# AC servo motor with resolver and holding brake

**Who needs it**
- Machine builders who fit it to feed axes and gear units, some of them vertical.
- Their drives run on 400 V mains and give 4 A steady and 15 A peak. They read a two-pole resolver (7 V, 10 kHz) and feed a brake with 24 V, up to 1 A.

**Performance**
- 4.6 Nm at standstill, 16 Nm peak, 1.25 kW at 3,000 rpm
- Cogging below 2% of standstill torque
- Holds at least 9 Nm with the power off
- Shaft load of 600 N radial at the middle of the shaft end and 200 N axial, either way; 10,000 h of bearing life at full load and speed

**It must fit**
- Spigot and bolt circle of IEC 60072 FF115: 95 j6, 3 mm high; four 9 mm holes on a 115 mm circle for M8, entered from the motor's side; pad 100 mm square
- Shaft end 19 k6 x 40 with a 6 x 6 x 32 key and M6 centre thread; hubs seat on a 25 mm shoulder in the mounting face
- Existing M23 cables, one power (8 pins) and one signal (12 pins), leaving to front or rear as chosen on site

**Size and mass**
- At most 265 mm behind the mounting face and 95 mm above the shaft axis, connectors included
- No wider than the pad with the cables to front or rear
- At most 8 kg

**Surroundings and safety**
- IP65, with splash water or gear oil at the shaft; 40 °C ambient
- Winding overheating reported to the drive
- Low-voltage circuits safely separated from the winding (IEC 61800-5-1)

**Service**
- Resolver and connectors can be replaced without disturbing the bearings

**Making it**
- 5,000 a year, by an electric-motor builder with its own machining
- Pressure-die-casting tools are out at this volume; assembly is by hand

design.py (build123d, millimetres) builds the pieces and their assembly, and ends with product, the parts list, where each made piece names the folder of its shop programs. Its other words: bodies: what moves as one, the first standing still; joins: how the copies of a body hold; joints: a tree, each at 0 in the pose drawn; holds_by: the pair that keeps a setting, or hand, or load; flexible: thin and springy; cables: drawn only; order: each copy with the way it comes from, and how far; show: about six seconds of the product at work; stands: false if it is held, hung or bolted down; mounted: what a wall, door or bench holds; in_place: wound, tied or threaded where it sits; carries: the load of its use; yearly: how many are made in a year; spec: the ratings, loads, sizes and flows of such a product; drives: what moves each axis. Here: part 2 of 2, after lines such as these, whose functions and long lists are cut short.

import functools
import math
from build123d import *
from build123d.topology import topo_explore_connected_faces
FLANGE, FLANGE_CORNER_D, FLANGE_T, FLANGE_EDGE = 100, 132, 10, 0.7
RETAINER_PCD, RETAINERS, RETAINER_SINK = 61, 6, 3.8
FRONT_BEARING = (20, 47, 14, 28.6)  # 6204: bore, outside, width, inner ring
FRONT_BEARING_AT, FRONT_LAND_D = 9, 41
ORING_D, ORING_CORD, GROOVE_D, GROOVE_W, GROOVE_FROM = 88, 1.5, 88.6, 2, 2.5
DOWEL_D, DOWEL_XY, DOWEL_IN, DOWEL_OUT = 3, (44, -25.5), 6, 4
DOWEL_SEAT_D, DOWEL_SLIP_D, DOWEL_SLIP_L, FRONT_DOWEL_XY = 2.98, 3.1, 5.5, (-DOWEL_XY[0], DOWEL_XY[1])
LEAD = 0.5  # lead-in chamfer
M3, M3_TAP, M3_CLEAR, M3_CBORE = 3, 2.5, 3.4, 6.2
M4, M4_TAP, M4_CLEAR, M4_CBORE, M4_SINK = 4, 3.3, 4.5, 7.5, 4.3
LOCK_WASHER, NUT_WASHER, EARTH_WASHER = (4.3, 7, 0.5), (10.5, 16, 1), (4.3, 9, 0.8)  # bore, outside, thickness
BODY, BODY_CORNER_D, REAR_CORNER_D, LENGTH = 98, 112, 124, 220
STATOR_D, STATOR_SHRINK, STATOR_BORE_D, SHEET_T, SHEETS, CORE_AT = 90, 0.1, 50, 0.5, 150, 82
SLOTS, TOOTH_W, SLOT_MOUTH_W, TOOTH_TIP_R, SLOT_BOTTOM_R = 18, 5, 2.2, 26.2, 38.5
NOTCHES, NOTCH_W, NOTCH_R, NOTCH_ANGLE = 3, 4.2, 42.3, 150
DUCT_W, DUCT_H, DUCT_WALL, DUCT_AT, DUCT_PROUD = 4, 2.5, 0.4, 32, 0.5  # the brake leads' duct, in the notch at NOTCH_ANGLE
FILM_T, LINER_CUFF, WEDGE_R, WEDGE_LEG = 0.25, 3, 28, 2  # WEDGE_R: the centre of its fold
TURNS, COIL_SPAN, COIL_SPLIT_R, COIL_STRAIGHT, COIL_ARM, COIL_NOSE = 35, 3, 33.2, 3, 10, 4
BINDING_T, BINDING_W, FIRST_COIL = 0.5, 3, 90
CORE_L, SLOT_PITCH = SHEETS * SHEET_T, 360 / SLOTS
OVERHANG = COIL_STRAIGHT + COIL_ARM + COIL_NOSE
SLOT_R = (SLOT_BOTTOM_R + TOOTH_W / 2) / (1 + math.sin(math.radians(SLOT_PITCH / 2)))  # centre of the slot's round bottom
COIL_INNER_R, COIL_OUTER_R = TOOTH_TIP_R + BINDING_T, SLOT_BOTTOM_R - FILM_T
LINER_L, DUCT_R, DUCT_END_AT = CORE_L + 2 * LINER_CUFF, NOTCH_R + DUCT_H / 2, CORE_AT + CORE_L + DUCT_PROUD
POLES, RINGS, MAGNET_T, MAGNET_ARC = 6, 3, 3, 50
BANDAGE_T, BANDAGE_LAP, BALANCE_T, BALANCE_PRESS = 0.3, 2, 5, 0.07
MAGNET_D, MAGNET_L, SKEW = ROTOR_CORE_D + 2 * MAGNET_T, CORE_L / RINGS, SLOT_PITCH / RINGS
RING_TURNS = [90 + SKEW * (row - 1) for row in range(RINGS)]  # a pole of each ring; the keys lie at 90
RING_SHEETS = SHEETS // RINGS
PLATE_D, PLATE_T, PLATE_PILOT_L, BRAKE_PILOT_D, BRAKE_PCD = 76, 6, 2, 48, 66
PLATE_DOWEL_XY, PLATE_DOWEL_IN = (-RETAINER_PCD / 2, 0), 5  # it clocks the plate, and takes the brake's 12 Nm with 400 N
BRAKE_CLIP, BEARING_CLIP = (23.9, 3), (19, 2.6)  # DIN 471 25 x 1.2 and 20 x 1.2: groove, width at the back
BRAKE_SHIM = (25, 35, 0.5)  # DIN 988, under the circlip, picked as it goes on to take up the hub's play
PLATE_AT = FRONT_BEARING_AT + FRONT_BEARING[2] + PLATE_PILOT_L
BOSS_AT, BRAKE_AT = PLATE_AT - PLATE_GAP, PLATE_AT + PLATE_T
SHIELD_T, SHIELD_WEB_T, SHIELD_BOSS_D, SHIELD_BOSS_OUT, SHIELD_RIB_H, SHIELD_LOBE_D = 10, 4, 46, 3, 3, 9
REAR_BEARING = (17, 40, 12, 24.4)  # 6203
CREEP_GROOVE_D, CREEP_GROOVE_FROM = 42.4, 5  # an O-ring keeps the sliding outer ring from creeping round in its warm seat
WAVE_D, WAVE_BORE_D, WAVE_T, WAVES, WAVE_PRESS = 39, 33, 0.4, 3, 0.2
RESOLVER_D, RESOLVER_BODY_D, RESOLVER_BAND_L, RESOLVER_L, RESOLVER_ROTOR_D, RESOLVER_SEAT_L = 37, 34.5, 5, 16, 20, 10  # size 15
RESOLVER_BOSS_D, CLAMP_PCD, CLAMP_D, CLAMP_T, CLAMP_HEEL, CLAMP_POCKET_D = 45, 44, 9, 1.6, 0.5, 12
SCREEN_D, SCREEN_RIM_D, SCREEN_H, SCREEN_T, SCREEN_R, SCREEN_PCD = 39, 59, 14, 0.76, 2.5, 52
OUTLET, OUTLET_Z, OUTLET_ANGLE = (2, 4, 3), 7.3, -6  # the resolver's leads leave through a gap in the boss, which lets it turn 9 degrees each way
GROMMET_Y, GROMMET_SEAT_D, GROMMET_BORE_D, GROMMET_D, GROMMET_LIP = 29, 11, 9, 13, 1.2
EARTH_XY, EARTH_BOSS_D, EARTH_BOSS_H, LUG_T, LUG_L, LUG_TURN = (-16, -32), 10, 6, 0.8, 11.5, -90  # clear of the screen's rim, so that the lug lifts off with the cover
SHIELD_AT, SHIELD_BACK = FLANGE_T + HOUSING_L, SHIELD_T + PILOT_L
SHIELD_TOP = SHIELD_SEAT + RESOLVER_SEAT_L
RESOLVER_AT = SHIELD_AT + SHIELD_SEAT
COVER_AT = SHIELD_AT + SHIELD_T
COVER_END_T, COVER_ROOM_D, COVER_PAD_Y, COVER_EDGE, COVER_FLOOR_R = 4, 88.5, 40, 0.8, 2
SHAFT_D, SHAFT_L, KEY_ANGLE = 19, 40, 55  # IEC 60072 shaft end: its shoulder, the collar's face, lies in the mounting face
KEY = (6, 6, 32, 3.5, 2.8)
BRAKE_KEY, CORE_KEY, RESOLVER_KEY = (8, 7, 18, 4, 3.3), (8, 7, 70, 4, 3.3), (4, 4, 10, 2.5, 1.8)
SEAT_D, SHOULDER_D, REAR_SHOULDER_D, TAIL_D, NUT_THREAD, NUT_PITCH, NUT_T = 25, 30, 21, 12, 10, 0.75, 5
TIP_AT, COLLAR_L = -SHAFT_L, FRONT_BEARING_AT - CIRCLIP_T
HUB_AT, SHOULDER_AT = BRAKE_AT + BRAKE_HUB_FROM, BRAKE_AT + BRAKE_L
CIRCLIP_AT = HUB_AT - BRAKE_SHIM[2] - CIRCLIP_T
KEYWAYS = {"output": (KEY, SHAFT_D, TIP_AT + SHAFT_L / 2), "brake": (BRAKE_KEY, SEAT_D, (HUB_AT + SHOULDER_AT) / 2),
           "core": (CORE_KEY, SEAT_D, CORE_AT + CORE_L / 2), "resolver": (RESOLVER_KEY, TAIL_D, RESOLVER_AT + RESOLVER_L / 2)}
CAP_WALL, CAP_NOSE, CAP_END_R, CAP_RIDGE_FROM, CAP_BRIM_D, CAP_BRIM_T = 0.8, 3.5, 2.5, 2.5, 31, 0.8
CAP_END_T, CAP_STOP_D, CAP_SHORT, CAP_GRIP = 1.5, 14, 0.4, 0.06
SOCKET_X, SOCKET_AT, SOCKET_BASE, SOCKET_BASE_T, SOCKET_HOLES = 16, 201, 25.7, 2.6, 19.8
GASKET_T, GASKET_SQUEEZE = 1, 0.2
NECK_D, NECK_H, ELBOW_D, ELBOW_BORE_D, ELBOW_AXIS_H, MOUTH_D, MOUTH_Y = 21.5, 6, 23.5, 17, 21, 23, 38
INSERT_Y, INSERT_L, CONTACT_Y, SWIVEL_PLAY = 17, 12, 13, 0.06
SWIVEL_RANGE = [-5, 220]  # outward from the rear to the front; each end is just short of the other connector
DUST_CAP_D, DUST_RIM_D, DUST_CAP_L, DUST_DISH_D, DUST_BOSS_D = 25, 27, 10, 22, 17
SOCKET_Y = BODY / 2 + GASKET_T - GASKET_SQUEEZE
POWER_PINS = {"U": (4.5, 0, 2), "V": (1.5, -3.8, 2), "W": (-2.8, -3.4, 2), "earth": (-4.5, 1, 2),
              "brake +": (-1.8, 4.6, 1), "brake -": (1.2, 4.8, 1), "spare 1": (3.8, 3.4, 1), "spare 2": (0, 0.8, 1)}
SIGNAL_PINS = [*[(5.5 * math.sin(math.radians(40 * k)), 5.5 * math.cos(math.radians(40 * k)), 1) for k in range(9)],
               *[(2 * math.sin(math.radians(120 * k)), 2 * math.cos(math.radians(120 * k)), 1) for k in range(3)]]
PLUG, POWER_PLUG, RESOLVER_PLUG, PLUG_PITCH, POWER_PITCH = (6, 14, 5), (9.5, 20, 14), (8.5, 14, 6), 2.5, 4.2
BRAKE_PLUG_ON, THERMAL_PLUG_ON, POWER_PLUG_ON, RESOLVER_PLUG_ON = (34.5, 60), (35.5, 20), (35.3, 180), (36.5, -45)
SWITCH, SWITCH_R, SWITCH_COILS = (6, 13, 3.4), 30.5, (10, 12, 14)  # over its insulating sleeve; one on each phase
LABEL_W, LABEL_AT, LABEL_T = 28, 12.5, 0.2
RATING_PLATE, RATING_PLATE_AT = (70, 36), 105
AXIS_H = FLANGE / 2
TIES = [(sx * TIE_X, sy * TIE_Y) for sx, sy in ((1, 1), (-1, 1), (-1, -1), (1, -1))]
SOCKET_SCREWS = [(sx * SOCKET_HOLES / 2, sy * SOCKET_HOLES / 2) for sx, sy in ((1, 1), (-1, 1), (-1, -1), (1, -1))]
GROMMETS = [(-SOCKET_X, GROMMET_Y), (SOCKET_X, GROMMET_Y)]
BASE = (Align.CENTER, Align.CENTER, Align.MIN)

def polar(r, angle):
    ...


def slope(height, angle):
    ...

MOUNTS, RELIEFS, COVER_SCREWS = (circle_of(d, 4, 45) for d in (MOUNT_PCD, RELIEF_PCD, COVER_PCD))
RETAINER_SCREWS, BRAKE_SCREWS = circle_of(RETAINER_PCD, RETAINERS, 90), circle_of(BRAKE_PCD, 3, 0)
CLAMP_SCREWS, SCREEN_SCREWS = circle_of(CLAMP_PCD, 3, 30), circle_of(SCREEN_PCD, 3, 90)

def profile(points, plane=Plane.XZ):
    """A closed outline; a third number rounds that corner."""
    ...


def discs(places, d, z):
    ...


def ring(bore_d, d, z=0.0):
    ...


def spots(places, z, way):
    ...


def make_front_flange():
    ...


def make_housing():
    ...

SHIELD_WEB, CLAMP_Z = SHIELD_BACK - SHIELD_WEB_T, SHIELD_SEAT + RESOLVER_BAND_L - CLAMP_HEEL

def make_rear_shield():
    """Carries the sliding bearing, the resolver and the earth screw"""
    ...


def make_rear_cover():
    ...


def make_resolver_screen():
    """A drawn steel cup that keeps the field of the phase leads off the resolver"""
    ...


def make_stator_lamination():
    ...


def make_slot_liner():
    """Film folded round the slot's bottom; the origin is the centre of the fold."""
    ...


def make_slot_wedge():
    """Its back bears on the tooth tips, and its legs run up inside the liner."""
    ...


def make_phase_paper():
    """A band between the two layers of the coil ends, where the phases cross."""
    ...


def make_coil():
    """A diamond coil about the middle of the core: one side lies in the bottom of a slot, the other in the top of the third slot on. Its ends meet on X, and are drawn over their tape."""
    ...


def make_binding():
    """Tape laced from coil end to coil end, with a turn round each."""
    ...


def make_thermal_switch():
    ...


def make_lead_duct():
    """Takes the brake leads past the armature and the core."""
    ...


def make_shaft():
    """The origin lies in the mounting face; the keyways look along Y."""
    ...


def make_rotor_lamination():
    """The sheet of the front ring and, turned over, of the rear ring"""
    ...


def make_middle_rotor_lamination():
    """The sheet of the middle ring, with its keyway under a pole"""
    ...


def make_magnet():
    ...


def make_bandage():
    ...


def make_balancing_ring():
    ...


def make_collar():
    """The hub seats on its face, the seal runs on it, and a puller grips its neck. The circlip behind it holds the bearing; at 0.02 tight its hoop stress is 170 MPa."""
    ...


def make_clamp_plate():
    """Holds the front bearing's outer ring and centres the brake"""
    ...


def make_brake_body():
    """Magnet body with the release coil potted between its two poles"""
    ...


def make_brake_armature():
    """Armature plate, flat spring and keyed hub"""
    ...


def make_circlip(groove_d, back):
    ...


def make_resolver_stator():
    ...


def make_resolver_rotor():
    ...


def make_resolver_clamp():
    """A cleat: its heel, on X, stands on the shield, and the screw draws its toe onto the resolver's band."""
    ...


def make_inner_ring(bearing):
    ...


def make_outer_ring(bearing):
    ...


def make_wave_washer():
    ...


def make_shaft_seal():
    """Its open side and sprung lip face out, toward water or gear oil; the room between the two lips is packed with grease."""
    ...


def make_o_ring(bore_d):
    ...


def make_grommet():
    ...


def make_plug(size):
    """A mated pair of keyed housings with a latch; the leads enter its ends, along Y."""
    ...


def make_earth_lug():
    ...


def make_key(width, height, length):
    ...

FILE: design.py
def make_shaft_cap():
    """The origin is the shaft's tip; a ridge on the +Y side covers the key, and a brim the seal."""
    bore, out, mouth, floor = (SHAFT_D - CAP_GRIP) / 2, SHAFT_D / 2 + CAP_WALL, SHAFT_L - CAP_SHORT, CAP_END_T - CAP_NOSE
    side, top = KEY[0] / 2 + 0.1, SHAFT_D / 2 + KEY[1] - KEY[3] + 0.1
    with BuildPart() as cap:
        revolve(profile([(0, 0.5 - CAP_NOSE), (2, 0.5 - CAP_NOSE), (2.5, -CAP_NOSE), (out, -CAP_NOSE, CAP_END_R), (out, mouth - CAP_BRIM_T),
                         (CAP_BRIM_D / 2, mouth - CAP_BRIM_T), (CAP_BRIM_D / 2, mouth), (0, mouth)]), Axis.Z)
        extrude(profile([(-side - CAP_WALL, 0), (side + CAP_WALL, 0), (side + CAP_WALL, top + CAP_WALL, 1), (-side - CAP_WALL, top + CAP_WALL, 1)],
                        Plane.XY.offset(CAP_RIDGE_FROM)), mouth - CAP_RIDGE_FROM, dir=(0, 0, 1))
        revolve(profile([(0, floor), (CAP_STOP_D / 2, floor), (CAP_STOP_D / 2, 0), (bore - LEAD, 0), (bore, LEAD), (bore, mouth - LEAD), (bore + 0.3, mouth), (0, mouth)]), Axis.Z, mode=Mode.SUBTRACT)
        with BuildSketch(Plane.XY.offset(CAP_RIDGE_FROM + CAP_WALL)):
            Rectangle(2 * side, top, align=(Align.CENTER, Align.MIN))
        extrude(amount=SHAFT_L, mode=Mode.SUBTRACT)
    return cap.part


def socket_plate():
    with BuildSketch() as sketch:
        RectangleRounded(SOCKET_BASE, SOCKET_BASE, 2.5)
        Circle(ELBOW_BORE_D / 2, mode=Mode.SUBTRACT)
        with Locations(*SOCKET_SCREWS):
            Circle(M3 / 2 + 0.1, mode=Mode.SUBTRACT)
    return sketch.sketch


def make_connector_gasket():
    with BuildPart() as gasket:
        extrude(socket_plate(), GASKET_T)
    return gasket.part


def make_connector_base():
    with BuildPart() as base:
        extrude(socket_plate(), SOCKET_BASE_T)
        extrude(ring(ELBOW_BORE_D, NECK_D), NECK_H)
        extrude(ring(ELBOW_BORE_D, NECK_D - 2 - SWIVEL_PLAY), NECK_H + 3)
    return base.part


def barrel(y):
    """The plane square to a connector's barrel, y from its column."""
    return Plane((0, y, ELBOW_AXIS_H), (1, 0, 0), (0, 1, 0))


def make_connector_elbow():
    """It swivels on the base."""
    r, wide = ELBOW_D / 2, ELBOW_D / 2 + 0.5
    roofs = [profile([(-wide, 0), (wide, 0), (wide, top - 7.5), (5, top), (-5, top), (-wide, top - 7.5)], Plane.XZ.offset(-y))
             for y, top in ((-wide, ELBOW_AXIS_H + 7), (3, ELBOW_AXIS_H + r + 0.3), (wide, ELBOW_AXIS_H + r + 0.3))]
    with BuildPart() as elbow:
        revolve(profile([(0, NECK_H), (r - 1, NECK_H), (r - 0.6, NECK_H + 1), (r - 0.6, NECK_H + 7), (r, NECK_H + 10), (r, 2 * ELBOW_AXIS_H), (0, 2 * ELBOW_AXIS_H)]), Axis.Z)
        loft(roofs, ruled=True, mode=Mode.INTERSECT)
        with BuildPart(mode=Mode.PRIVATE) as nose:
            revolve(profile([(0, 2), (r - 2, 2), (r - 0.1, 6), (r - 0.1, 22), (r - 1.2, 22), (r - 1.2, 23.5), (r + 0.3, 23.5), (r + 0.3, 27), (MOUTH_D / 2, 27),
                             (MOUTH_D / 2, MOUTH_Y - LEAD), (MOUTH_D / 2 - LEAD, MOUTH_Y), (0, MOUTH_Y)]), Axis.Z)
        add(barrel(0).location * nose.part)
        extrude(discs([(0, 0)], NECK_D - 2, NECK_H), 3, mode=Mode.SUBTRACT)
        extrude(discs([(0, 0)], ELBOW_BORE_D, NECK_H), ELBOW_AXIS_H - NECK_H, mode=Mode.SUBTRACT)
        with Locations((0, 0, ELBOW_AXIS_H)):
            Sphere(ELBOW_BORE_D / 2 + 0.3, mode=Mode.SUBTRACT)
        extrude(barrel(0) * discs([(0, 0)], ELBOW_BORE_D - 0.5, 0), MOUTH_Y, mode=Mode.SUBTRACT)
        extrude(barrel(INSERT_Y) * discs([(0, 0)], ELBOW_BORE_D + 2, 0), MOUTH_Y, mode=Mode.SUBTRACT)
    return elbow.part


def make_insert(pins):
    """A keyed insulator with its crimp contacts; Z points to the mouth."""
    with BuildPart() as insert:
        Cylinder(ELBOW_BORE_D / 2 + 1, INSERT_L, align=BASE)
        with Locations((0, ELBOW_BORE_D / 2 + 1)):
            Box(2, 2, INSERT_L, align=BASE, mode=Mode.SUBTRACT)
        for x, y, d in pins:
            extrude(discs([(x, y)], d, CONTACT_Y - INSERT_Y), MOUTH_Y - 3 - CONTACT_Y)
    return insert.part


def make_dust_cap():
    """The origin is the connector's mouth."""
    with BuildPart() as cap:
        revolve(profile([(MOUTH_D / 2 + 0.3, -DUST_CAP_L), (DUST_CAP_D / 2, -DUST_CAP_L), (DUST_CAP_D / 2, -2), (DUST_RIM_D / 2, -2), (DUST_RIM_D / 2, 1.5, 0.6), (0, 1.5), (0, 0),
                         (MOUTH_D / 2 - 0.03, 0), (MOUTH_D / 2 - 0.03, LEAD - DUST_CAP_L)]), Axis.Z)
        with PolarLocations(DUST_RIM_D / 2 + 1, 12, 15):
            Cylinder(1.6, 6, mode=Mode.SUBTRACT)
        extrude(ring(DUST_BOSS_D, DUST_DISH_D, 0.9), 1, mode=Mode.SUBTRACT)
    return cap.part


def make_warning_label():
    with BuildPart() as label:
        extrude(profile([(-LABEL_W / 2, 0, 1.2), (LABEL_W / 2, 0, 1.2), (0, slope(LABEL_W / 2, 60), 1.2)], Plane.XY), LABEL_T, dir=(0, 0, 1))
    return label.part


def make_rating_plate():
    with BuildPart() as plate:
        with BuildSketch():
            RectangleRounded(*RATING_PLATE, 2)
        extrude(amount=LABEL_T)
    return plate.part


# ---------------------------------------------------------------- standard parts

def make_cap_screw(d, length):
    head_d, key = {M3: (5.5, 2.5), M4: (7, 3)}[d]
    with BuildPart() as screw:
        revolve(profile([(0, -length), (0.38 * d, -length), (d / 2, 0.12 * d - length), (d / 2, 0), (head_d / 2, 0), (head_d / 2, 0.9 * d), (head_d / 2 - 0.1 * d, d), (0, d)]), Axis.Z)
        with BuildSketch(Plane.XY.offset(d)):
            RegularPolygon(key / 2, 6, major_radius=False)
        extrude(amount=-0.55 * d, mode=Mode.SUBTRACT)
    return screw.part


def make_button_screw(length):
    with BuildPart() as screw:
        with BuildSketch(Plane.XZ):
            with BuildLine():
                Polyline((1.3, 1.65), (0, 1.65), (0, -length), (1.15, -length), (M3 / 2, 0.36 - length), (M3 / 2, 0), (2.85, 0), (2.85, 0.25))
                RadiusArc((2.85, 0.25), (1.3, 1.65), -3)
            make_face()
        revolve(axis=Axis.Z)
        with BuildSketch(Plane.XY.offset(1.65)):
            RegularPolygon(1, 6, major_radius=False)
        extrude(amount=-1.1, mode=Mode.SUBTRACT)
    return screw.part


def make_washer(bore_d, d, t):
    with BuildPart() as washer:
        extrude(ring(bore_d, d), t)
    return washer.part


def make_nut():
    with BuildPart() as nut:
        with BuildSketch():
            RegularPolygon(8, 6, major_radius=False)
        extrude(amount=NUT_T)
        revolve(profile([(NUT_THREAD / 2, 0), (7.9, 0), (9.4, 1), (9.4, NUT_T - 1), (7.9, NUT_T), (NUT_THREAD / 2, NUT_T)]), Axis.Z, mode=Mode.INTERSECT)
    return nut.part


def make_dowel(d, length):
    r = d / 2
    with BuildPart() as dowel:
        revolve(profile([(0, 0), (r - 0.3, 0), (r, 0.3), (r, length - 0.3), (r - 0.3, length), (0, length)]), Axis.Z)
    return dowel.part


# ---------------------------------------------------------------- assembly

MOTOR = Location(Plane((0, 0, AXIS_H), (-1, 0, 0), (0, 1, 0)))
ROTOR = MOTOR * Rot(0, 0, -KEY_ANGLE)
SOCKETS = [Pos(x, SOCKET_AT, AXIS_H + SOCKET_Y) for x in (SOCKET_X, -SOCKET_X)]  # power, feedback
MOUTHS = [MOTOR * Pos(x, SOCKET_Y + ELBOW_AXIS_H, SOCKET_AT) for x in (-SOCKET_X, SOCKET_X)]
COIL_END_AT, WEB_BACK_AT = CORE_AT + CORE_L + OVERHANG, SHIELD_AT + SHIELD_BACK
EARTH_AT, CLAMP_AT, SCREEN_AT = WEB_BACK_AT + EARTH_BOSS_H, RESOLVER_AT + RESOLVER_BAND_L, SHIELD_AT + SHIELD_TOP
# In the motor's frame; the brake's plug lies on the front of the clamp plate, the others on the back of the shield
SWITCHES = [Rot(0, 0, FIRST_COIL + k * SLOT_PITCH) * Pos(SWITCH_R, 0, COIL_END_AT) for k in SWITCH_COILS]
BRAKE_PLUG_PLACE = Rot(0, 0, BRAKE_PLUG_ON[1]) * Pos(BRAKE_PLUG_ON[0], 0, PLATE_AT) * Rot(180, 0, 0)
THERMAL_PLUG_PLACE, POWER_PLUG_PLACE, RESOLVER_PLUG_PLACE = (Rot(0, 0, angle) * Pos(r, 0, WEB_BACK_AT) for r, angle in (THERMAL_PLUG_ON, POWER_PLUG_ON, RESOLVER_PLUG_ON))
DUCT_PLACE = Rot(0, 0, NOTCH_ANGLE) * Pos(DUCT_R, 0, 0)
O_RINGS_AT = [face + way * (GROOVE_FROM + GROOVE_W / 2) for face, way in ((FLANGE_T, 1), (SHIELD_AT, -1), (COVER_AT, 1))]


def fixed(at, angle=0):
    return MOTOR * Pos(0, 0, at) * Rot(0, 0, angle)


def turning(at, angle=0):
    return ROTOR * Pos(0, 0, at) * Rot(0, 0, angle)


def stacked(row, over=False):
    """The places of one ring's sheets, from front to rear; over: they lie turned over."""
    side = Pos(0, 0, SHEET_T) * Rot(180, 0, 0) if over else Pos(0, 0, 0)
    return [turning(CORE_AT + row * MAGNET_L + k * SHEET_T, RING_TURNS[row]) * side for k in range(RING_SHEETS)]


def keyed(name):
    """A key in its keyway."""
    key, seat_d, at = KEYWAYS[name]
    return turning(at) * Pos(0, seat_d / 2 - key[3], 0)


def heads(places, at, way):
    return [MOTOR * spot for spot in spots(places, at, way)]


# ---------------------------------------------------------------- leads

PHASE_D, BRAKE_LEAD_D, THERMAL_D, SIGNAL_D, LINK_D, BEND = 1.8, 1.3, 1.2, 0.9, 1.0, 3.4
LINK_R, STAR_R, THERMAL_RISE = 35, 29, 4.6
EARTH_LOOP = [(9, -34, 13), (-20, -28, 13), (-28.5, -8, 12), (-28.5, 14, 10)]  # x, y, height over the lug
POWER_POLES = {"W": (-1, 0), "V": (-1, 1), "U": (1, 1), "brake -": (-1, 2), "brake +": (1, 2)}  # inner or outer, row


def lead(d, colour, corners):
    """A lead along corners in the motor's frame, bent on BEND diameters."""
    points = [(MOTOR * Pos(*corner)).position for corner in corners]
    through = [(points[0], (points[1] - points[0]).normalized())]
    for a, b, c in zip(points, points[1:], points[2:]):
        before, after = (b - a).normalized(), (c - b).normalized()
        reach = slope(BEND * d, before.get_angle(after) / 2)
        through += [(b - before * reach, before), (b + after * reach, after)]
    through.append((points[-1], (points[-1] - points[-2]).normalized()))
    return {"d": d, "finish": f"{colour} plastic", "through": [[carrier(point), list(point), list(way)] for point, way in through]}


def carrier(point):
    """The body that a point of a lead lies in."""
    if point.Z < AXIS_H + SOCKET_Y + NECK_H:
        return "frame"
    return "power elbow" if point.X > 0 else "feedback elbow"


def nose(k, r, turn=0.0, rise=0.0):
    """A point on the rear end of coil k."""
    return *polar(r, FIRST_COIL + k * SLOT_PITCH + turn), COIL_END_AT + rise


def link(first, last, r):
    """The sleeved wire from one coil to another."""
    steps = [nose(first, r, turn, 0.7) for turn in range(10, round((last - first) * SLOT_PITCH) - 5, 10)]
    return lead(LINK_D, "white", [nose(first, r), *steps, nose(last, r)])


def through_grommet(side, pin, low, high):
    x, y = side * SOCKET_X + 0.6 * pin[0], GROMMET_Y + 0.7 + 0.6 * pin[1]
    return [(x, y, low), (x, y, high)]


def column(pin):
    return SOCKET_AT - 2 - 0.7 * pin[1]


def to_contact(side, pin):
    """Up the connector's column, and along its barrel to the contact."""
    x, y = side * SOCKET_X + pin[0], SOCKET_Y + ELBOW_AXIS_H + pin[1]
    return [(x, y, column(pin)), (x, y, SOCKET_AT + CONTACT_Y)]


def under_column(side, pin):
    return side * SOCKET_X + pin[0], COVER_PAD_Y - 6, column(pin)


def at(place, x, y, z):
    return tuple((place * Pos(x, y, z)).position)


def pigtail(d, colour, side, pin, place, size, lane, low, high, wider=0.0, way=()):
    """From a plug's far end, back over it and up to the contact: long enough to be plugged in with the cover held 50 off."""
    end = side * size[1] / 2
    turn = -end - side * (BEND * d + 0.2 + wider)
    loop = [at(place, lane, y, z) for y, z in ((-end, low), (turn, low), (turn, high), (1.3 * end, high))]
    return lead(d, colour, [*loop, *way, under_column(side, pin), *to_contact(side, pin)])


def power_leads(name, d, colour, start):
    """Two leads: from start through the grommet to the power plug, and from there to the contact."""
    pin, (column_of, row) = POWER_PINS[name], POWER_POLES[name]
    lane, low, end = column_of * POWER_PITCH / 2, POWER_PLUG[2] / 2 + (row - 1) * POWER_PITCH, POWER_PLUG[1] / 2
    over = WEB_BACK_AT + max(low, GROMMET_LIP + BEND * d)
    past_earth = [(pin[0] - SOCKET_X + 3, GROMMET_Y - 3, SOCKET_AT + 2)] if d == BRAKE_LEAD_D else []
    return [lead(d, colour, [*start, *through_grommet(-1, pin, start[-1][2] if len(start) > 1 else COIL_END_AT + 1.2, over), at(POWER_PLUG_PLACE, lane, -end - 6, low), at(POWER_PLUG_PLACE, lane, -end, low)]),
            pigtail(d, colour, -1, pin, POWER_PLUG_PLACE, POWER_PLUG, lane, low, 25.5 - 2.2 * row, 2.2 - 1.1 * row, past_earth)]


def earth_lead():
    pin, z = POWER_PINS["earth"], EARTH_AT + 1.7
    barrel_end, ahead = ((EARTH_XY[0] + x, EARTH_XY[1] + y, z) for x, y in (polar(r, 90 + LUG_TURN) for r in (LUG_L, LUG_L + 14)))
    return lead(PHASE_D, "green", [barrel_end, ahead, *[(x, y, z + h) for x, y, h in EARTH_LOOP], under_column(-1, pin), *to_contact(-1, pin)])


def brake_leads(name, colour, pole):
    """From the magnet body to the plug on the clamp plate; from there a quarter turn round the bearing boss, too short to reach the armature, and through the duct."""
    lane, high, end, past = pole * PLUG_PITCH / 2, PLUG[2] / 2, PLUG[1] / 2, COIL_OUTER_R + 2
    outlet = [at(BRAKE_PLUG_PLACE, x, y, z) for x, y, z in ((lane - 1.5, 22 - 2 * pole, -PLATE_T - 9), (lane, 24 - pole, -PLATE_T - 3), (lane, 24 - pole, high), (lane, end, high))]
    turn = [(*polar(PLATE_D / 2 + 1.5 + 0.8 * pole, NOTCH_ANGLE - angle), PLATE_AT - high) for angle in (45, 22)]
    duct = [at(DUCT_PLACE, x, -0.8 * pole, z) for x, z in ((0, PLATE_AT - high), (0, DUCT_END_AT + 1.5), (past - DUCT_R, DUCT_END_AT + 6), (past - DUCT_R, COIL_END_AT + 2.8))]
    return [lead(BRAKE_LEAD_D, colour, outlet),
            *power_leads(name, BRAKE_LEAD_D, colour, [at(BRAKE_PLUG_PLACE, lane, -end, high), at(BRAKE_PLUG_PLACE, lane, -end - 8, high), *turn, *duct])]


def switch_end(k, way, beyond=0.0):
    return at(SWITCHES[k], 0, way * (SWITCH[1] / 2 + beyond), SWITCH[2] / 2)


def switch_link(k):
    return lead(THERMAL_D, "white", [switch_end(k, 1), switch_end(k, 1, 2), switch_end(k + 1, -1, 2), switch_end(k + 1, -1)])


def thermal_leads(pin, pole):
    """From one end of the row of switches, clear of the coils' links, through the grommet to the in-line plug, and from there to the contact."""
    z, lane, high, end = COIL_END_AT + THERMAL_RISE, pole * PLUG_PITCH / 2, PLUG[2] / 2, PLUG[1] / 2
    if pole < 0:
        start = [switch_end(-1, 1), switch_end(-1, 1, 1.5), (*polar(SWITCH_R + 1.5, 35), z)]
    else:
        start = [switch_end(0, -1), switch_end(0, -1, 4.5), at(SWITCHES[0], 8, -SWITCH[1] / 2 - 4.5, THERMAL_RISE), *[(*polar(COIL_OUTER_R + 1, angle), z) for angle in range(-60, 41, 20)]]
    to_plug = [at(THERMAL_PLUG_PLACE, lane, end + 3, high), at(THERMAL_PLUG_PLACE, lane, end, high)]
    return [lead(THERMAL_D, "white", [*start, *through_grommet(1, pin, z, WEB_BACK_AT + 6.5), *to_plug]),
            pigtail(THERMAL_D, "white", 1, pin, THERMAL_PLUG_PLACE, PLUG, lane, high, high + 9)]


def resolver_leads(k, colour):
    """Out through the gap in the boss, under the screen's rim, to the resolver plug, and from there to the contact."""
    lane, row, end = PLUG_PITCH * (k // 2 - 1), k % 2 - 0.5, RESOLVER_PLUG[1] / 2
    outlet, low, high = Rot(0, 0, OUTLET_ANGLE) * Pos(0, 0.45 * lane, RESOLVER_AT + OUTLET_Z + 1.1 * row), RESOLVER_PLUG[2] / 2 + PLUG_PITCH * row, 18 - 1.2 * row
    r = RESOLVER_PLUG_ON[0] + lane
    out = [at(outlet, (RESOLVER_BODY_D + OUTLET[0]) / 2, 0, 0), at(outlet, r, 0, 0), at(RESOLVER_PLUG_PLACE, lane, end + 4, low), at(RESOLVER_PLUG_PLACE, lane, end, low)]
    way = [(*polar(r, angle), WEB_BACK_AT + high) for angle in (0, 25)]
    return [lead(SIGNAL_D, colour, out), pigtail(SIGNAL_D, colour, 1, SIGNAL_PINS[k], RESOLVER_PLUG_PLACE, RESOLVER_PLUG, lane, low, high, 0.6 - 1.2 * row, way)]


def copies(name, count):
    return [f"{name}-{k + 1}" for k in range(count)]


def put(names, way, travel):
    return {"put": [names] if isinstance(names, str) else names, "from": way, "travel": travel}


def outward(place):
    """Where a copy's own X points."""
    return list(Plane(place).x_dir)


if __name__ == "__main__":
    stator_sheet, rotor_sheet, magnet, coil = make_stator_lamination(), make_rotor_lamination(), make_magnet(), make_coil()
    liner, wedge, binding, balancing_ring = make_slot_liner(), make_slot_wedge(), make_binding(), make_balancing_ring()
    phase_paper, switch, short_dowel = make_phase_paper(), make_thermal_switch(), make_dowel(DOWEL_D, DOWEL_IN + DOWEL_OUT)
    wave_washer, o_ring, grommet, plug = make_wave_washer(), make_o_ring(ORING_D), make_grommet(), make_plug(PLUG)
    gasket, base, elbow, dust_cap = make_connector_gasket(), make_connector_base(), make_connector_elbow(), make_dust_cap()
    m3x6, m3x25, m4x12, m4x45 = make_cap_screw(M3, 6), make_cap_screw(M3, 25), make_cap_screw(M4, 12), make_cap_screw(M4, 45)
    m4x16, m4x20, socket_screw, clamp = make_cap_screw(M4, 16), make_cap_screw(M4, 20), make_button_screw(8), make_resolver_clamp()
    m3x8, lock_washer, middle_sheet = make_cap_screw(M3, 8), make_washer(*LOCK_WASHER), make_middle_rotor_lamination()
    assembly = Compound(children=[
        fixed(FLANGE_T) * make_housing(),  # Housing-1
        fixed(0) * make_front_flange(),  # Front flange-1
        fixed(SHIELD_AT) * make_rear_shield(),  # Rear shield-1
        fixed(COVER_AT) * make_rear_cover(),  # Rear cover-1
        *[fixed(CORE_AT + k * SHEET_T) * stator_sheet for k in range(SHEETS)],  # Stator lamination
        *[fixed(CORE_AT - LINER_CUFF, k * SLOT_PITCH) * Pos(SLOT_R, 0, 0) * liner for k in range(SLOTS)],  # Slot liner
        *[fixed(CORE_AT - LINER_CUFF, k * SLOT_PITCH) * Pos(WEDGE_R, 0, 0) * Rot(0, 0, 180) * wedge for k in range(SLOTS)],  # Slot wedge
        *[fixed(CORE_AT + CORE_L / 2, FIRST_COIL + k * SLOT_PITCH) * coil for k in range(SLOTS)],  # Coil
        *[fixed(CORE_AT + CORE_L / 2 + way * (CORE_L / 2 + OVERHANG - COIL_NOSE + BINDING_W / 2)) * binding for way in (-1, 1)],  # Binding
        *[fixed(CORE_AT + CORE_L / 2 + way * (CORE_L / 2 + COIL_STRAIGHT + COIL_ARM / 2)) * phase_paper for way in (-1, 1)],  # Phase paper
        *[MOTOR * place * switch for place in SWITCHES],  # Thermal switch
        fixed(DUCT_AT) * DUCT_PLACE * make_lead_duct(),  # Lead duct-1
        turning(0) * make_shaft(),  # Shaft-1
        *[place * rotor_sheet for place in stacked(0) + stacked(2, over=True)],  # Rotor lamination
        *[place * middle_sheet for place in stacked(1)],  # Middle rotor lamination
        keyed("core") * make_key(*CORE_KEY[:3]),  # Core key-1
        *[turning(CORE_AT + row * MAGNET_L, RING_TURNS[row] + 360 * k / POLES) * magnet for row in range(RINGS) for k in range(POLES)],  # Magnet
        *[turning(at) * balancing_ring for at in (CORE_AT - BALANCE_T, CORE_AT + CORE_L)],  # Balancing ring
        turning(CORE_AT - BANDAGE_LAP) * make_bandage(),  # Bandage-1
        turning(FRONT_BEARING_AT) * make_inner_ring(FRONT_BEARING),  # Front bearing inner ring-1
        fixed(FRONT_BEARING_AT) * make_outer_ring(FRONT_BEARING),  # Front bearing outer ring-1
        turning(SHIELD_AT) * make_inner_ring(REAR_BEARING),  # Rear bearing inner ring-1
        fixed(SHIELD_AT) * make_outer_ring(REAR_BEARING),  # Rear bearing outer ring-1
        *[fixed(SHIELD_AT + REAR_BEARING[2] - WAVE_PRESS / 2 + k * WAVE_T) * wave_washer for k in range(2)],  # Wave washer
        fixed(SHIELD_AT + CREEP_GROOVE_FROM + GROOVE_W / 2) * make_o_ring(REAR_BEARING[1]),  # Bearing O-ring-1
        turning(COLLAR_L) * make_circlip(*BEARING_CLIP),  # Bearing circlip-1
        turning(0) * make_collar(),  # Collar-1
        fixed(0) * make_shaft_seal(),  # Shaft seal-1
        fixed(PLATE_AT) * make_clamp_plate(),  # Clamp plate-1
        fixed(PLATE_AT + PLATE_DOWEL_IN) * Pos(*PLATE_DOWEL_XY) * Rot(180, 0, 0) * short_dowel,  # Plate dowel-1
        fixed(BRAKE_AT) * make_brake_body(),  # Brake body-1
        turning(BRAKE_AT) * make_brake_armature(),  # Brake armature-1
        keyed("brake") * make_key(*BRAKE_KEY[:3]),  # Brake key-1
        turning(HUB_AT - BRAKE_SHIM[2]) * make_washer(*BRAKE_SHIM),  # Brake shim-1
        turning(CIRCLIP_AT) * make_circlip(*BRAKE_CLIP),  # Circlip-1
        fixed(RESOLVER_AT) * make_resolver_stator(),  # Resolver stator-1
        turning(RESOLVER_AT) * make_resolver_rotor(),  # Resolver rotor-1
        keyed("resolver") * make_key(*RESOLVER_KEY[:3]),  # Resolver key-1
        turning(RESOLVER_AT + RESOLVER_L) * make_washer(*NUT_WASHER),  # Nut lock washer-1
        turning(RESOLVER_AT + RESOLVER_L + NUT_WASHER[2]) * make_nut(),  # Resolver nut-1
        *[fixed(CLAMP_AT, math.degrees(math.atan2(y, x))) * Pos(CLAMP_PCD / 2, 0, 0) * clamp for x, y in CLAMP_SCREWS],  # Resolver clamp
        *[place * m3x8 for place in heads(CLAMP_SCREWS, CLAMP_AT + CLAMP_T, 1)],  # Clamp screw
        fixed(SCREEN_AT) * make_resolver_screen(),  # Resolver screen-1
        *[place * m3x6 for place in heads(SCREEN_SCREWS, SCREEN_AT + SCREEN_T, 1)],  # Screen screw
        *[fixed(at) * o_ring for at in O_RINGS_AT],  # O-ring
        *[place * grommet for place in heads(GROMMETS, SHIELD_AT + SHIELD_WEB, 1)],  # Grommet
        *[MOTOR * place * plug for place in (BRAKE_PLUG_PLACE, THERMAL_PLUG_PLACE)],  # In-line plug
        MOTOR * POWER_PLUG_PLACE * make_plug(POWER_PLUG),  # Power plug-1
        MOTOR * RESOLVER_PLUG_PLACE * make_plug(RESOLVER_PLUG),  # Resolver plug-1
        fixed(EARTH_AT) * Pos(*EARTH_XY) * Rot(0, 0, LUG_TURN) * make_earth_lug(),  # Earth lug-1
        fixed(EARTH_AT + LUG_T) * Pos(*EARTH_XY) * make_washer(*EARTH_WASHER),  # Earth washer-1
        *[place * lock_washer for place in heads(TIES, COVER_AT - M4_SINK - LOCK_WASHER[2], 1) + heads([EARTH_XY], EARTH_AT + LUG_T + EARTH_WASHER[2], 1)],  # Lock washer
        fixed(EARTH_AT + LUG_T + EARTH_WASHER[2] + LOCK_WASHER[2]) * Pos(*EARTH_XY) * make_cap_screw(M4, 10),  # Earth screw-1
        fixed(FLANGE_T - DOWEL_OUT) * Pos(*FRONT_DOWEL_XY) * short_dowel,  # Front dowel-1
        fixed(SHIELD_AT - DOWEL_IN) * Pos(*DOWEL_XY) * make_dowel(DOWEL_D, DOWEL_IN + SHIELD_T + DOWEL_OUT),  # Rear dowel-1
        *[place * m4x20 for place in heads(TIES, M4_SINK, -1)],  # Flange screw
        *[place * m3x25 for place in heads(RETAINER_SCREWS, RETAINER_SINK, -1)],  # Retainer screw
        *[place * m4x12 for place in heads(BRAKE_SCREWS, PLATE_AT, -1)],  # Brake screw
        *[place * m4x16 for place in heads(TIES, COVER_AT - M4_SINK, 1)],  # Shield screw
        *[place * m4x45 for place in heads(COVER_SCREWS, LENGTH - M4_SINK, 1)],  # Cover screw
        *[place * Pos(0, 0, GASKET_SQUEEZE / 2 - GASKET_T) * gasket for place in SOCKETS],  # Connector gasket
        *[place * base for place in SOCKETS],  # Connector base
        *[place * Pos(x, y, SOCKET_BASE_T) * socket_screw for place in SOCKETS for x, y in SOCKET_SCREWS],  # Connector screw
        *[place * elbow for place in SOCKETS],  # Connector elbow
        MOUTHS[0] * Pos(0, 0, INSERT_Y) * make_insert(POWER_PINS.values()),  # Power insert-1
        MOUTHS[1] * Pos(0, 0, INSERT_Y) * make_insert(SIGNAL_PINS),  # Feedback insert-1
        *[place * Pos(0, 0, MOUTH_Y) * dust_cap for place in MOUTHS],  # Dust cap
        keyed("output") * make_key(*KEY[:3]),  # Key-1
        turning(TIP_AT) * make_shaft_cap(),  # Shaft cap-1
        Pos(0, LABEL_AT, AXIS_H + BODY / 2) * make_warning_label(),  # Warning label-1
        Location(Plane((BODY / 2, RATING_PLATE_AT, AXIS_H), (0, 1, 0), (1, 0, 0))) * make_rating_plate(),  # Rating plate-1
    ])

FORE, AFT, UP, DOWN = [0, -1, 0], [0, 1, 0], [0, 0, 1], [0, 0, -1]
KEY_WAY = list(Plane(ROTOR).y_dir)
STATOR_SHEETS, END_SHEETS, MAGNETS = copies("Stator lamination", SHEETS), copies("Rotor lamination", 2 * RING_SHEETS), copies("Magnet", POLES * RINGS)
ROTOR_SHEETS = [*END_SHEETS[:RING_SHEETS], *copies("Middle rotor lamination", RING_SHEETS), *END_SHEETS[RING_SHEETS:]]  # from front to rear
LINERS, WEDGES, COILS = (copies(name, SLOTS) for name in ("Slot liner", "Slot wedge", "Coil"))
THERMAL_SWITCHES, SHIELD_PLUGS = copies("Thermal switch", len(SWITCH_COILS)), ["In-line plug-2", "Power plug-1", "Resolver plug-1"]
KEYS = ["Key-1", "Brake key-1", "Core key-1", "Resolver key-1"]
BRAKE = "permanent-magnet holding brake 12 Nm, 24 V 18 W"
RESOLVER = "frameless resolver size 15, two-pole, 7 V 10 kHz"
RECEPTACLE = "M23 angled swivel receptacle, 630 V 20 A"
PAINT = "#4b4c50 paint"

product = {
    "name": "AC servo motor",
    "yearly": 5000,

    "pieces": {
        "Housing": {"folder": "housing", "material": "aluminium 6063-T6", "finish": PAINT},
        "Front flange": {"folder": "front_flange", "material": "aluminium A356", "finish": "aluminium"},
        "Rear shield": {"folder": "rear_shield", "material": "aluminium A356", "finish": PAINT},
        "Rear cover": {"folder": "rear_cover", "material": "aluminium A356", "finish": PAINT},
        "Shaft": {"folder": "shaft", "material": "steel C45", "finish": "steel"},
        "Stator lamination": {"folder": "stator_lamination", "material": "electrical steel M400-50A", "finish": "steel"},
        "Rotor lamination": {"folder": "rotor_lamination", "material": "electrical steel M400-50A", "finish": "steel"},
        "Middle rotor lamination": {"folder": "middle_rotor_lamination", "material": "electrical steel M400-50A", "finish": "steel"},
        "Slot liner": {"folder": "slot_liner", "material": "PET faced with aramid, class F", "finish": "#f0ead8 plastic"},
        "Slot wedge": {"folder": "slot_wedge", "material": "PET faced with aramid, class F", "finish": "#f0ead8 plastic"},
        "Balancing ring": {"folder": "balancing_ring", "material": "aluminium 6061-T6", "finish": "aluminium"},
        "Collar": {"folder": "collar", "material": "bearing steel 100Cr6", "finish": "blackened steel"},
        "Clamp plate": {"folder": "clamp_plate", "material": "free-cutting steel 11SMnPb30", "finish": "zinc steel"},
        "Resolver screen": {"folder": "resolver_screen", "material": "steel DC01", "finish": "zinc steel"},
        "Coil": {"bought": f"enamelled copper wire 0.71 mm, class F, inverter grade, {TURNS} turns of the stator winding, both ends wrapped in aramid tape", "material": "copper", "finish": "copper", "grams": 32},
        "Binding": {"bought": "glass lacing tape 3 mm", "finish": "#e8e0c0 plastic", "grams": 1},
        "Phase paper": {"bought": "aramid insulating tape 10 x 0.25, class F", "finish": "#f0ead8 plastic", "grams": 1},
        "Lead duct": {"bought": "rigid glass-epoxy sleeving, flat oval 4 x 2.5, class H", "finish": "#c9c27a plastic", "grams": 1},
        "Bandage": {"bought": "resin-impregnated glass banding tape 0.3 mm", "finish": "#c9c27a plastic", "grams": 7},
        "Magnet": {"bought": "NdFeB arc magnet N38SH, R24.2 x R21.2 x 25, 50 degrees", "finish": "nickel", "grams": 11},
        "Thermal switch": {"bought": "bimetal thermal cut-out 140 C, 500 V 1 A, with reinforced insulation of case and leads, tested at 4 kV", "finish": "white plastic", "grams": 1},
        "Front bearing inner ring": {"bought": "BEARING 6204"},
        "Front bearing outer ring": {"bought": "BEARING 6204"},
        "Rear bearing inner ring": {"bought": "BEARING 6203"},
        "Rear bearing outer ring": {"bought": "BEARING 6203"},
        "Wave washer": {"bought": "wave spring washer 33 x 39 x 0.4, 3 free height, for 6203", "material": "spring steel", "finish": "blackened steel", "grams": 1, "flexible": True},
        "Shaft seal": {"bought": "radial shaft seal DIN 3760 AS 25 x 35 x 7, two lips, grease-packed", "material": "rubber FKM", "finish": "black rubber", "grams": 6},
        "O-ring": {"bought": "ORING 88x1.5", "material": "rubber NBR"},
        "Bearing O-ring": {"bought": "ORING 40x1.5", "material": "rubber NBR"},
        "Brake body": {"bought": BRAKE, "material": "steel", "finish": "zinc steel", "grams": 500,
                       "threads": [{"male": False, "d": M4, "pitch": 0.7, "from": [x, y, 0], "to": [x, y, 9]} for x, y in BRAKE_SCREWS]},
        "Brake armature": {"bought": BRAKE, "material": "steel", "finish": "blackened steel", "grams": 200},
        "Brake shim": {"bought": "shim ring DIN 988 25 x 35 x 0.5", "material": "spring steel", "finish": "steel"},
        "Brake key": {"bought": "parallel key DIN 6885 A 8 x 7 x 18", "material": "steel C45", "finish": "steel"},
        "Core key": {"bought": "parallel key DIN 6885 A 8 x 7 x 70", "material": "steel C45", "finish": "steel"},
        "Resolver key": {"bought": "parallel key DIN 6885 A 4 x 4 x 10", "material": "steel C45", "finish": "steel"},
        "Key": {"bought": "parallel key DIN 6885 A 6 x 6 x 32", "material": "steel C45", "finish": "steel"},
        "Circlip": {"bought": "circlip DIN 471 25 x 1.2", "material": "spring steel", "finish": "blackened steel", "flexible": True},
        "Bearing circlip": {"bought": "circlip DIN 471 20 x 1.2", "material": "spring steel", "finish": "blackened steel", "flexible": True},
        "Resolver stator": {"bought": RESOLVER, "finish": "steel", "grams": 60},
        "Resolver rotor": {"bought": RESOLVER, "finish": "copper", "grams": 22},
        "Resolver nut": {"bought": "ISO4035 M10x0.75"},
        "Nut lock washer": {"bought": "serrated safety washer S10, 10.5 x 16 x 1", "material": "spring steel", "finish": "blackened steel"},
        "Resolver clamp": {"bought": "synchro cleat for M3, hardened, 9 across", "material": "spring steel", "finish": "zinc steel"},
        "Clamp screw": {"bought": "ISO4762 M3x8"},
        "Screen screw": {"bought": "ISO4762 M3x6"},
        "Grommet": {"bought": "grommet 9 bore for an 11 hole in a 4 wall", "material": "rubber NBR", "finish": "black rubber"},
        "In-line plug": {"bought": "keyed two-pole in-line plug and socket, 250 V 5 A", "material": "PA6", "finish": "white plastic", "grams": 1},
        "Power plug": {"bought": "keyed five-pole plug, its socket with spring-clamp terminals, 630 V 16 A", "material": "PA6-GF30 V0", "finish": "grey plastic", "grams": 5},
        "Resolver plug": {"bought": "keyed six-pole in-line plug and socket, 250 V 3 A", "material": "PA6", "finish": "white plastic", "grams": 1},
        "Earth lug": {"bought": "crimp ring terminal M4, 1 mm2", "material": "copper", "finish": "tin"},
        "Earth washer": {"bought": "ISO7089 M4"},
        "Lock washer": {"bought": "serrated safety washer S4, 4.3 x 7 x 0.5", "material": "spring steel", "finish": "blackened steel"},
        "Earth screw": {"bought": "ISO4762 M4x10"},
        "Front dowel": {"bought": "ISO2338 3x10"},
        "Rear dowel": {"bought": "ISO2338 3x20"},
        "Plate dowel": {"bought": "ISO2338 3x10"},
        "Flange screw": {"bought": "ISO4762 M4x20", "finish": "blackened steel"},
        "Retainer screw": {"bought": "ISO4762 M3x25", "finish": "zinc steel"},
        "Brake screw": {"bought": "ISO4762 M4x12"},
        "Shield screw": {"bought": "ISO4762 M4x16"},
        "Cover screw": {"bought": "ISO4762 M4x45", "finish": "blackened steel"},
        "Connector gasket": {"bought": "flat gasket for M23 flange receptacles", "material": "rubber NBR", "finish": "black rubber"},
        "Connector base": {"bought": RECEPTACLE, "material": "zinc", "finish": "#35363a paint", "grams": 12},
        "Connector elbow": {"bought": RECEPTACLE, "material": "zinc", "finish": "#3f4044 paint", "grams": 60},
        "Connector screw": {"bought": "ISO7380 M3x8", "finish": "blackened steel"},
        "Power insert": {"bought": "M23 power insert, 8 pins, 630 V 20 A", "finish": "orange plastic", "grams": 9},
        "Feedback insert": {"bought": "M23 signal insert, 12 pins, 160 V 7 A", "finish": "#e6e0c4 plastic", "grams": 7},
        "Dust cap": {"bought": "push-on dust cap M23", "material": "LDPE", "finish": "#333438 plastic"},
        "Shaft cap": {"bought": "protective cap for a keyed shaft 19 x 40", "material": "LDPE", "finish": "#2e2e30 plastic"},
        "Warning label": {"bought": "self-adhesive warning triangle, 25 mm", "material": "PET", "finish": "yellow plastic"},
        "Rating plate": {"bought": "self-adhesive rating plate foil 70 x 36", "material": "PET", "finish": "aluminium"},
    },
    "bodies": {
        "frame": ["Housing-1"],
        "rotor": ["Shaft-1", *ROTOR_SHEETS, *MAGNETS, *copies("Balancing ring", 2), "Bandage-1", "Front bearing inner ring-1", "Rear bearing inner ring-1", "Collar-1",
                  "Brake armature-1", "Brake shim-1", "Circlip-1", "Bearing circlip-1", "Resolver rotor-1", "Nut lock washer-1", "Resolver nut-1", *KEYS, "Shaft cap-1"],
        "power elbow": ["Connector elbow-1", "Power insert-1", "Dust cap-1"],
        "feedback elbow": ["Connector elbow-2", "Feedback insert-1", "Dust cap-2"],
    },
    "joins": [
        *[[a, b, "glue"] for a, b in zip(STATOR_SHEETS, STATOR_SHEETS[1:])],  # bonding varnish
        *[[sheet, "Housing-1", "press"] for sheet in STATOR_SHEETS],  # shrunk in on retaining compound; with the housing at 100 C, 0.02 of the fit is left, which alone holds 200 Nm
        *[[name, STATOR_SHEETS[SHEETS // 2], "glue"] for name in [*LINERS, "Lead duct-1"]],
        *[[name, around, "glue"] for name, around in zip(WEDGES, LINERS)],
        *[[name, LINERS[(k + (FIRST_COIL - 30) * SLOTS // 360) % SLOTS], "glue"] for k, name in enumerate(COILS)],
        *[[name, "Coil-1", "tie"] for name in [*copies("Binding", 2), *copies("Phase paper", 2)]],
        *[[name, COILS[k], "glue"] for name, k in zip(THERMAL_SWITCHES, SWITCH_COILS)],
        *[[name, "Shaft-1", "press"] for name in [*ROTOR_SHEETS, *copies("Balancing ring", 2), "Front bearing inner ring-1", "Rear bearing inner ring-1", "Collar-1", *KEYS]],
        *[[name, ROTOR_SHEETS[(2 * (k // POLES) + 1) * SHEETS // (2 * RINGS)], "glue"] for k, name in enumerate(MAGNETS)],
        ["Bandage-1", MAGNETS[POLES], "glue"],
        ["Shaft seal-1", "Front flange-1", "press"],
        ["Front dowel-1", "Housing-1", "press"], ["Rear dowel-1", "Housing-1", "press"], ["Plate dowel-1", "Clamp plate-1", "press"],
        *[[name, "Rear shield-1", "glue"] for name in SHIELD_PLUGS], ["In-line plug-1", "Clamp plate-1", "glue"],
        ["Power insert-1", "Connector elbow-1", "press"], ["Feedback insert-1", "Connector elbow-2", "press"],  # they click in on latches
        ["Shaft cap-1", "Shaft-1", "press"], ["Dust cap-1", "Connector elbow-1", "press"], ["Dust cap-2", "Connector elbow-2", "press"],
        ["Warning label-1", "Housing-1", "glue"], ["Rating plate-1", "Housing-1", "glue"],
    ],
    "joints": [
        {"name": "shaft", "type": "hinge", "on": "frame", "moves": "rotor", "at": [0, 0, AXIS_H], "axis": AFT},
        *[{"name": f"{name} swivel", "type": "hinge", "on": "frame", "moves": f"{name} elbow", "at": list(SOCKETS[k].position), "axis": axis, "range": SWIVEL_RANGE,
           "holds_by": [f"Connector base-{k + 1}", f"Connector elbow-{k + 1}"]} for k, (name, axis) in enumerate((("power", DOWN), ("feedback", UP)))],
    ],
    # With the magnets at 100 C, 210 turns a phase and 1.22 mWb a pole give 1.56 Nm/A and 283 V at 3,000 rpm: 4.6 Nm at standstill on 3 A, 4 Nm at speed, 16 Nm on 12 A.
    "drives": [{"joint": "shaft", "by": [STATOR_SHEETS[SHEETS // 2], MAGNETS[POLES]], "rated": 4.6, "peak": 16, "speed": 18000, "brake": True}],
    # Supply, all from the servo drive in its cabinet, which has the fuses and the overload trip, and whose stop circuit slows the shaft, drops the brake and cuts the phases:
    #   U, V, W   up to 400 V, 3 A, 12 A peak: power connector, power plug, 1 mm2 leads, coils 1, 3 and 2; six coils in series a phase, star point at coils 16 to 18
    #   earth     power connector, 1 mm2 lead, ring lug under its own screw on the rear shield
    #   brake     24 V DC, 0.75 A from the drive's brake output: power connector, power plug, 0.5 mm2 leads through the duct, in-line plug 1 on the clamp plate
    #   resolver  7 V, 10 kHz, 50 mA from the drive; sine and cosine back to its input: feedback connector, resolver plug, three pairs
    #   thermal   the drive's 24 V trip input, 10 mA: feedback connector, in-line plug 2, three switches in series on the rear coil ends, one a phase
    # The thermal and brake leads are PTFE with two layers of insulation, and with the switches' sleeves they give safe separation from the winding (IEC 61800-5-1).
    # The sequence U, V, W turns the shaft clockwise, seen from its drive end (IEC 60034-8).
    # Each coil is connected against the one before it, and phase W against U and V; a coil's two ends are drawn as one place
    "cables": [
        *power_leads("U", PHASE_D, "black", [nose(0, 30)]), *power_leads("V", PHASE_D, "brown", [nose(2, 27.5, -3)]), *power_leads("W", PHASE_D, "grey", [nose(1, 33, 3)]), earth_lead(),
        *[link(k, k + COIL_SPAN, LINK_R + 1.1 * (k % COIL_SPAN)) for k in range(SLOTS - COIL_SPAN)],
        link(SLOTS - 3, SLOTS - 2, STAR_R), link(SLOTS - 2, SLOTS - 1, STAR_R),
        *brake_leads("brake +", "red", 1), *brake_leads("brake -", "blue", -1),
        *thermal_leads(SIGNAL_PINS[6], -1), *thermal_leads(SIGNAL_PINS[7], 1), switch_link(0), switch_link(1),
        *[cable for k, colour in enumerate(("red", "black", "yellow", "blue", "orange", "white")) for cable in resolver_leads(k, colour)],
    ],
    # Screws without a lock washer go in with medium threadlocker; on the retainer screws, whose holes lead inside, it also seals under the head.
    "order": [
        {"group": "stator", "steps": [
            {"put": STATOR_SHEETS[:1]}, *[put(sheet, AFT, 5) for sheet in STATOR_SHEETS[1:]],
            # The coils are wound on a former; the inserter draws them in through the slot mouths together with the wedges
            put(LINERS, AFT, 85), put(WEDGES, AFT, 85), *[{"put": [name], "in_place": "wound"} for name in COILS],
            {"put": copies("Phase paper", 2), "in_place": "wound"}, {"put": copies("Binding", 2), "in_place": "tied"}, put(THERMAL_SWITCHES, AFT, 10),
            put("Lead duct-1", outward(MOTOR * DUCT_PLACE), 10)]},  # with the two brake leads in it; then the whole is impregnated
        {"group": "shield", "steps": [
            {"put": ["Rear shield-1"]}, put("O-ring-2", FORE, 10), put("O-ring-3", AFT, 30), put(copies("Grommet", 2), AFT, 20),
            put("Wave washer-2", FORE, 25), put("Wave washer-1", FORE, 25), put("Bearing O-ring-1", FORE, 15)]},
        {"group": "flange", "steps": [{"put": ["Front flange-1"]}, put("O-ring-1", AFT, 20)]},
        {"group": "plate", "steps": [{"put": ["Clamp plate-1"]}, put("Plate dowel-1", FORE, 10), put("In-line plug-1", FORE, 10)]},
        {"group": "rotor", "steps": [
            {"put": ["Shaft-1"]}, put("Balancing ring-1", AFT, 140), put("Core key-1", KEY_WAY, 10),  # the rings go on at 200 C, with 0.03 of play on the ground seat
            *[put(sheet, AFT, 135) for sheet in ROTOR_SHEETS], put("Balancing ring-2", AFT, 60),
            *[put(name, outward(turning(0, RING_TURNS[k // POLES] + 360 * k / POLES)), 10) for k, name in enumerate(MAGNETS)],
            {"put": ["Bandage-1"], "in_place": "wound"},  # then the rotor is balanced by drilling its two rings, with half keys in the open keyways
            put("Brake key-1", KEY_WAY, 10), put(["Brake body-1", "Brake armature-1"], FORE, 110), put("Brake shim-1", FORE, 85), put("Circlip-1", FORE, 85),
            put("@plate", FORE, 80), put(copies("Brake screw", 3), FORE, 15),
            put(["Front bearing inner ring-1", "Front bearing outer ring-1"], FORE, 70), put("Bearing circlip-1", FORE, 55), put("Collar-1", FORE, 55),
            put(["Rear bearing inner ring-1", "Rear bearing outer ring-1"], AFT, 45), put("Resolver key-1", KEY_WAY, 10),
            put("@flange", FORE, 75), put(copies("Retainer screw", RETAINERS), FORE, 30), put("Shaft seal-1", FORE, 55)]},
        {"group": "cover", "steps": [
            # A receptacle comes as one unit, and its elbow is swivelled aside for each screw
            {"put": ["Rear cover-1"]}, put(copies("Connector gasket", 2), UP, 5), put(copies("Connector base", 2), UP, 5),
            put(copies("Connector screw", 8), UP, 15), put(copies("Connector elbow", 2), UP, 10),
            # Each insert goes in with its pigtails crimped on, tails first; under the cover the tails then get their plug halves and the earth lug
            put(["Power insert-1", "Feedback insert-1"], AFT, 30)]},
        {"put": ["Housing-1"]}, put("@stator", AFT, 150), put("Front dowel-1", FORE, 10), put("Rear dowel-1", AFT, 10),
        # With the flange still 40 out and a quarter turn back, the brake is plugged in through the gap; turning the flange onto its dowel lays the lead round the boss
        put("@rotor", FORE, 215), put(copies("Flange screw", 4), FORE, 25),
        # The grommets pass the thermal plug and the ferrules of the other leads, which are then pushed into the power plug's terminals
        put("@shield", AFT, 50), put(copies("Lock washer", 4), AFT, 10), put(copies("Shield screw", 4), AFT, 20), put(SHIELD_PLUGS, AFT, 25),
        put(["Resolver stator-1", "Resolver rotor-1"], AFT, 25), put("Nut lock washer-1", AFT, 10), put("Resolver nut-1", AFT, 10),
        # Keys tie the resolver to the magnets, and duct and dowel the winding to the shield. With the brake released and direct current through two phases,
        # the resolver's stator is turned the last few degrees, until its sine is nil; then the cleats are tightened
        put(copies("Resolver clamp", 3), AFT, 20), put(copies("Clamp screw", 3), AFT, 20), put("Resolver screen-1", AFT, 20), put(copies("Screen screw", 3), AFT, 20),
        # With the cover held beside the motor, its earth lug is screwed on and its three plugs are pushed home
        put("Earth lug-1", AFT, 25), put("Earth washer-1", AFT, 25), put("Lock washer-5", AFT, 25), put("Earth screw-1", AFT, 25),
        put("@cover", AFT, 40), put(copies("Cover screw", 4), AFT, 50), put(copies("Dust cap", 2), AFT, 15),
        put("Key-1", KEY_WAY, 10), put("Shaft cap-1", FORE, 45), put("Warning label-1", UP, 10), put("Rating plate-1", [1, 0, 0], 10),
    ],
    "show": [{"move": {"shaft": 90}, "seconds": 0.8}, {"move": {"shaft": -90}, "seconds": 1.2}, {"move": {"shaft": 1080}, "seconds": 2.5, "steady": True},
             {"move": {"shaft": 720}, "seconds": 1.5}],
    "carries": [{"on": ["Shaft-1"], "newtons": 600}],
    "stands": False,
    "mounted": ["Front flange-1"],
    "spec": {"grams": 7200, "volts": 400, "watts": 1250, "ip": 65,
             "mates": [["Front flange-1", "PCD 115"], ["Shaft-1", "M6"]],
             "loads": [{"joint": "shaft", "newton_metres": 16}, {"on": "Shaft-1", "newtons": 200, "way": AFT, "at": [0, TIP_AT, AXIS_H]}]},
}
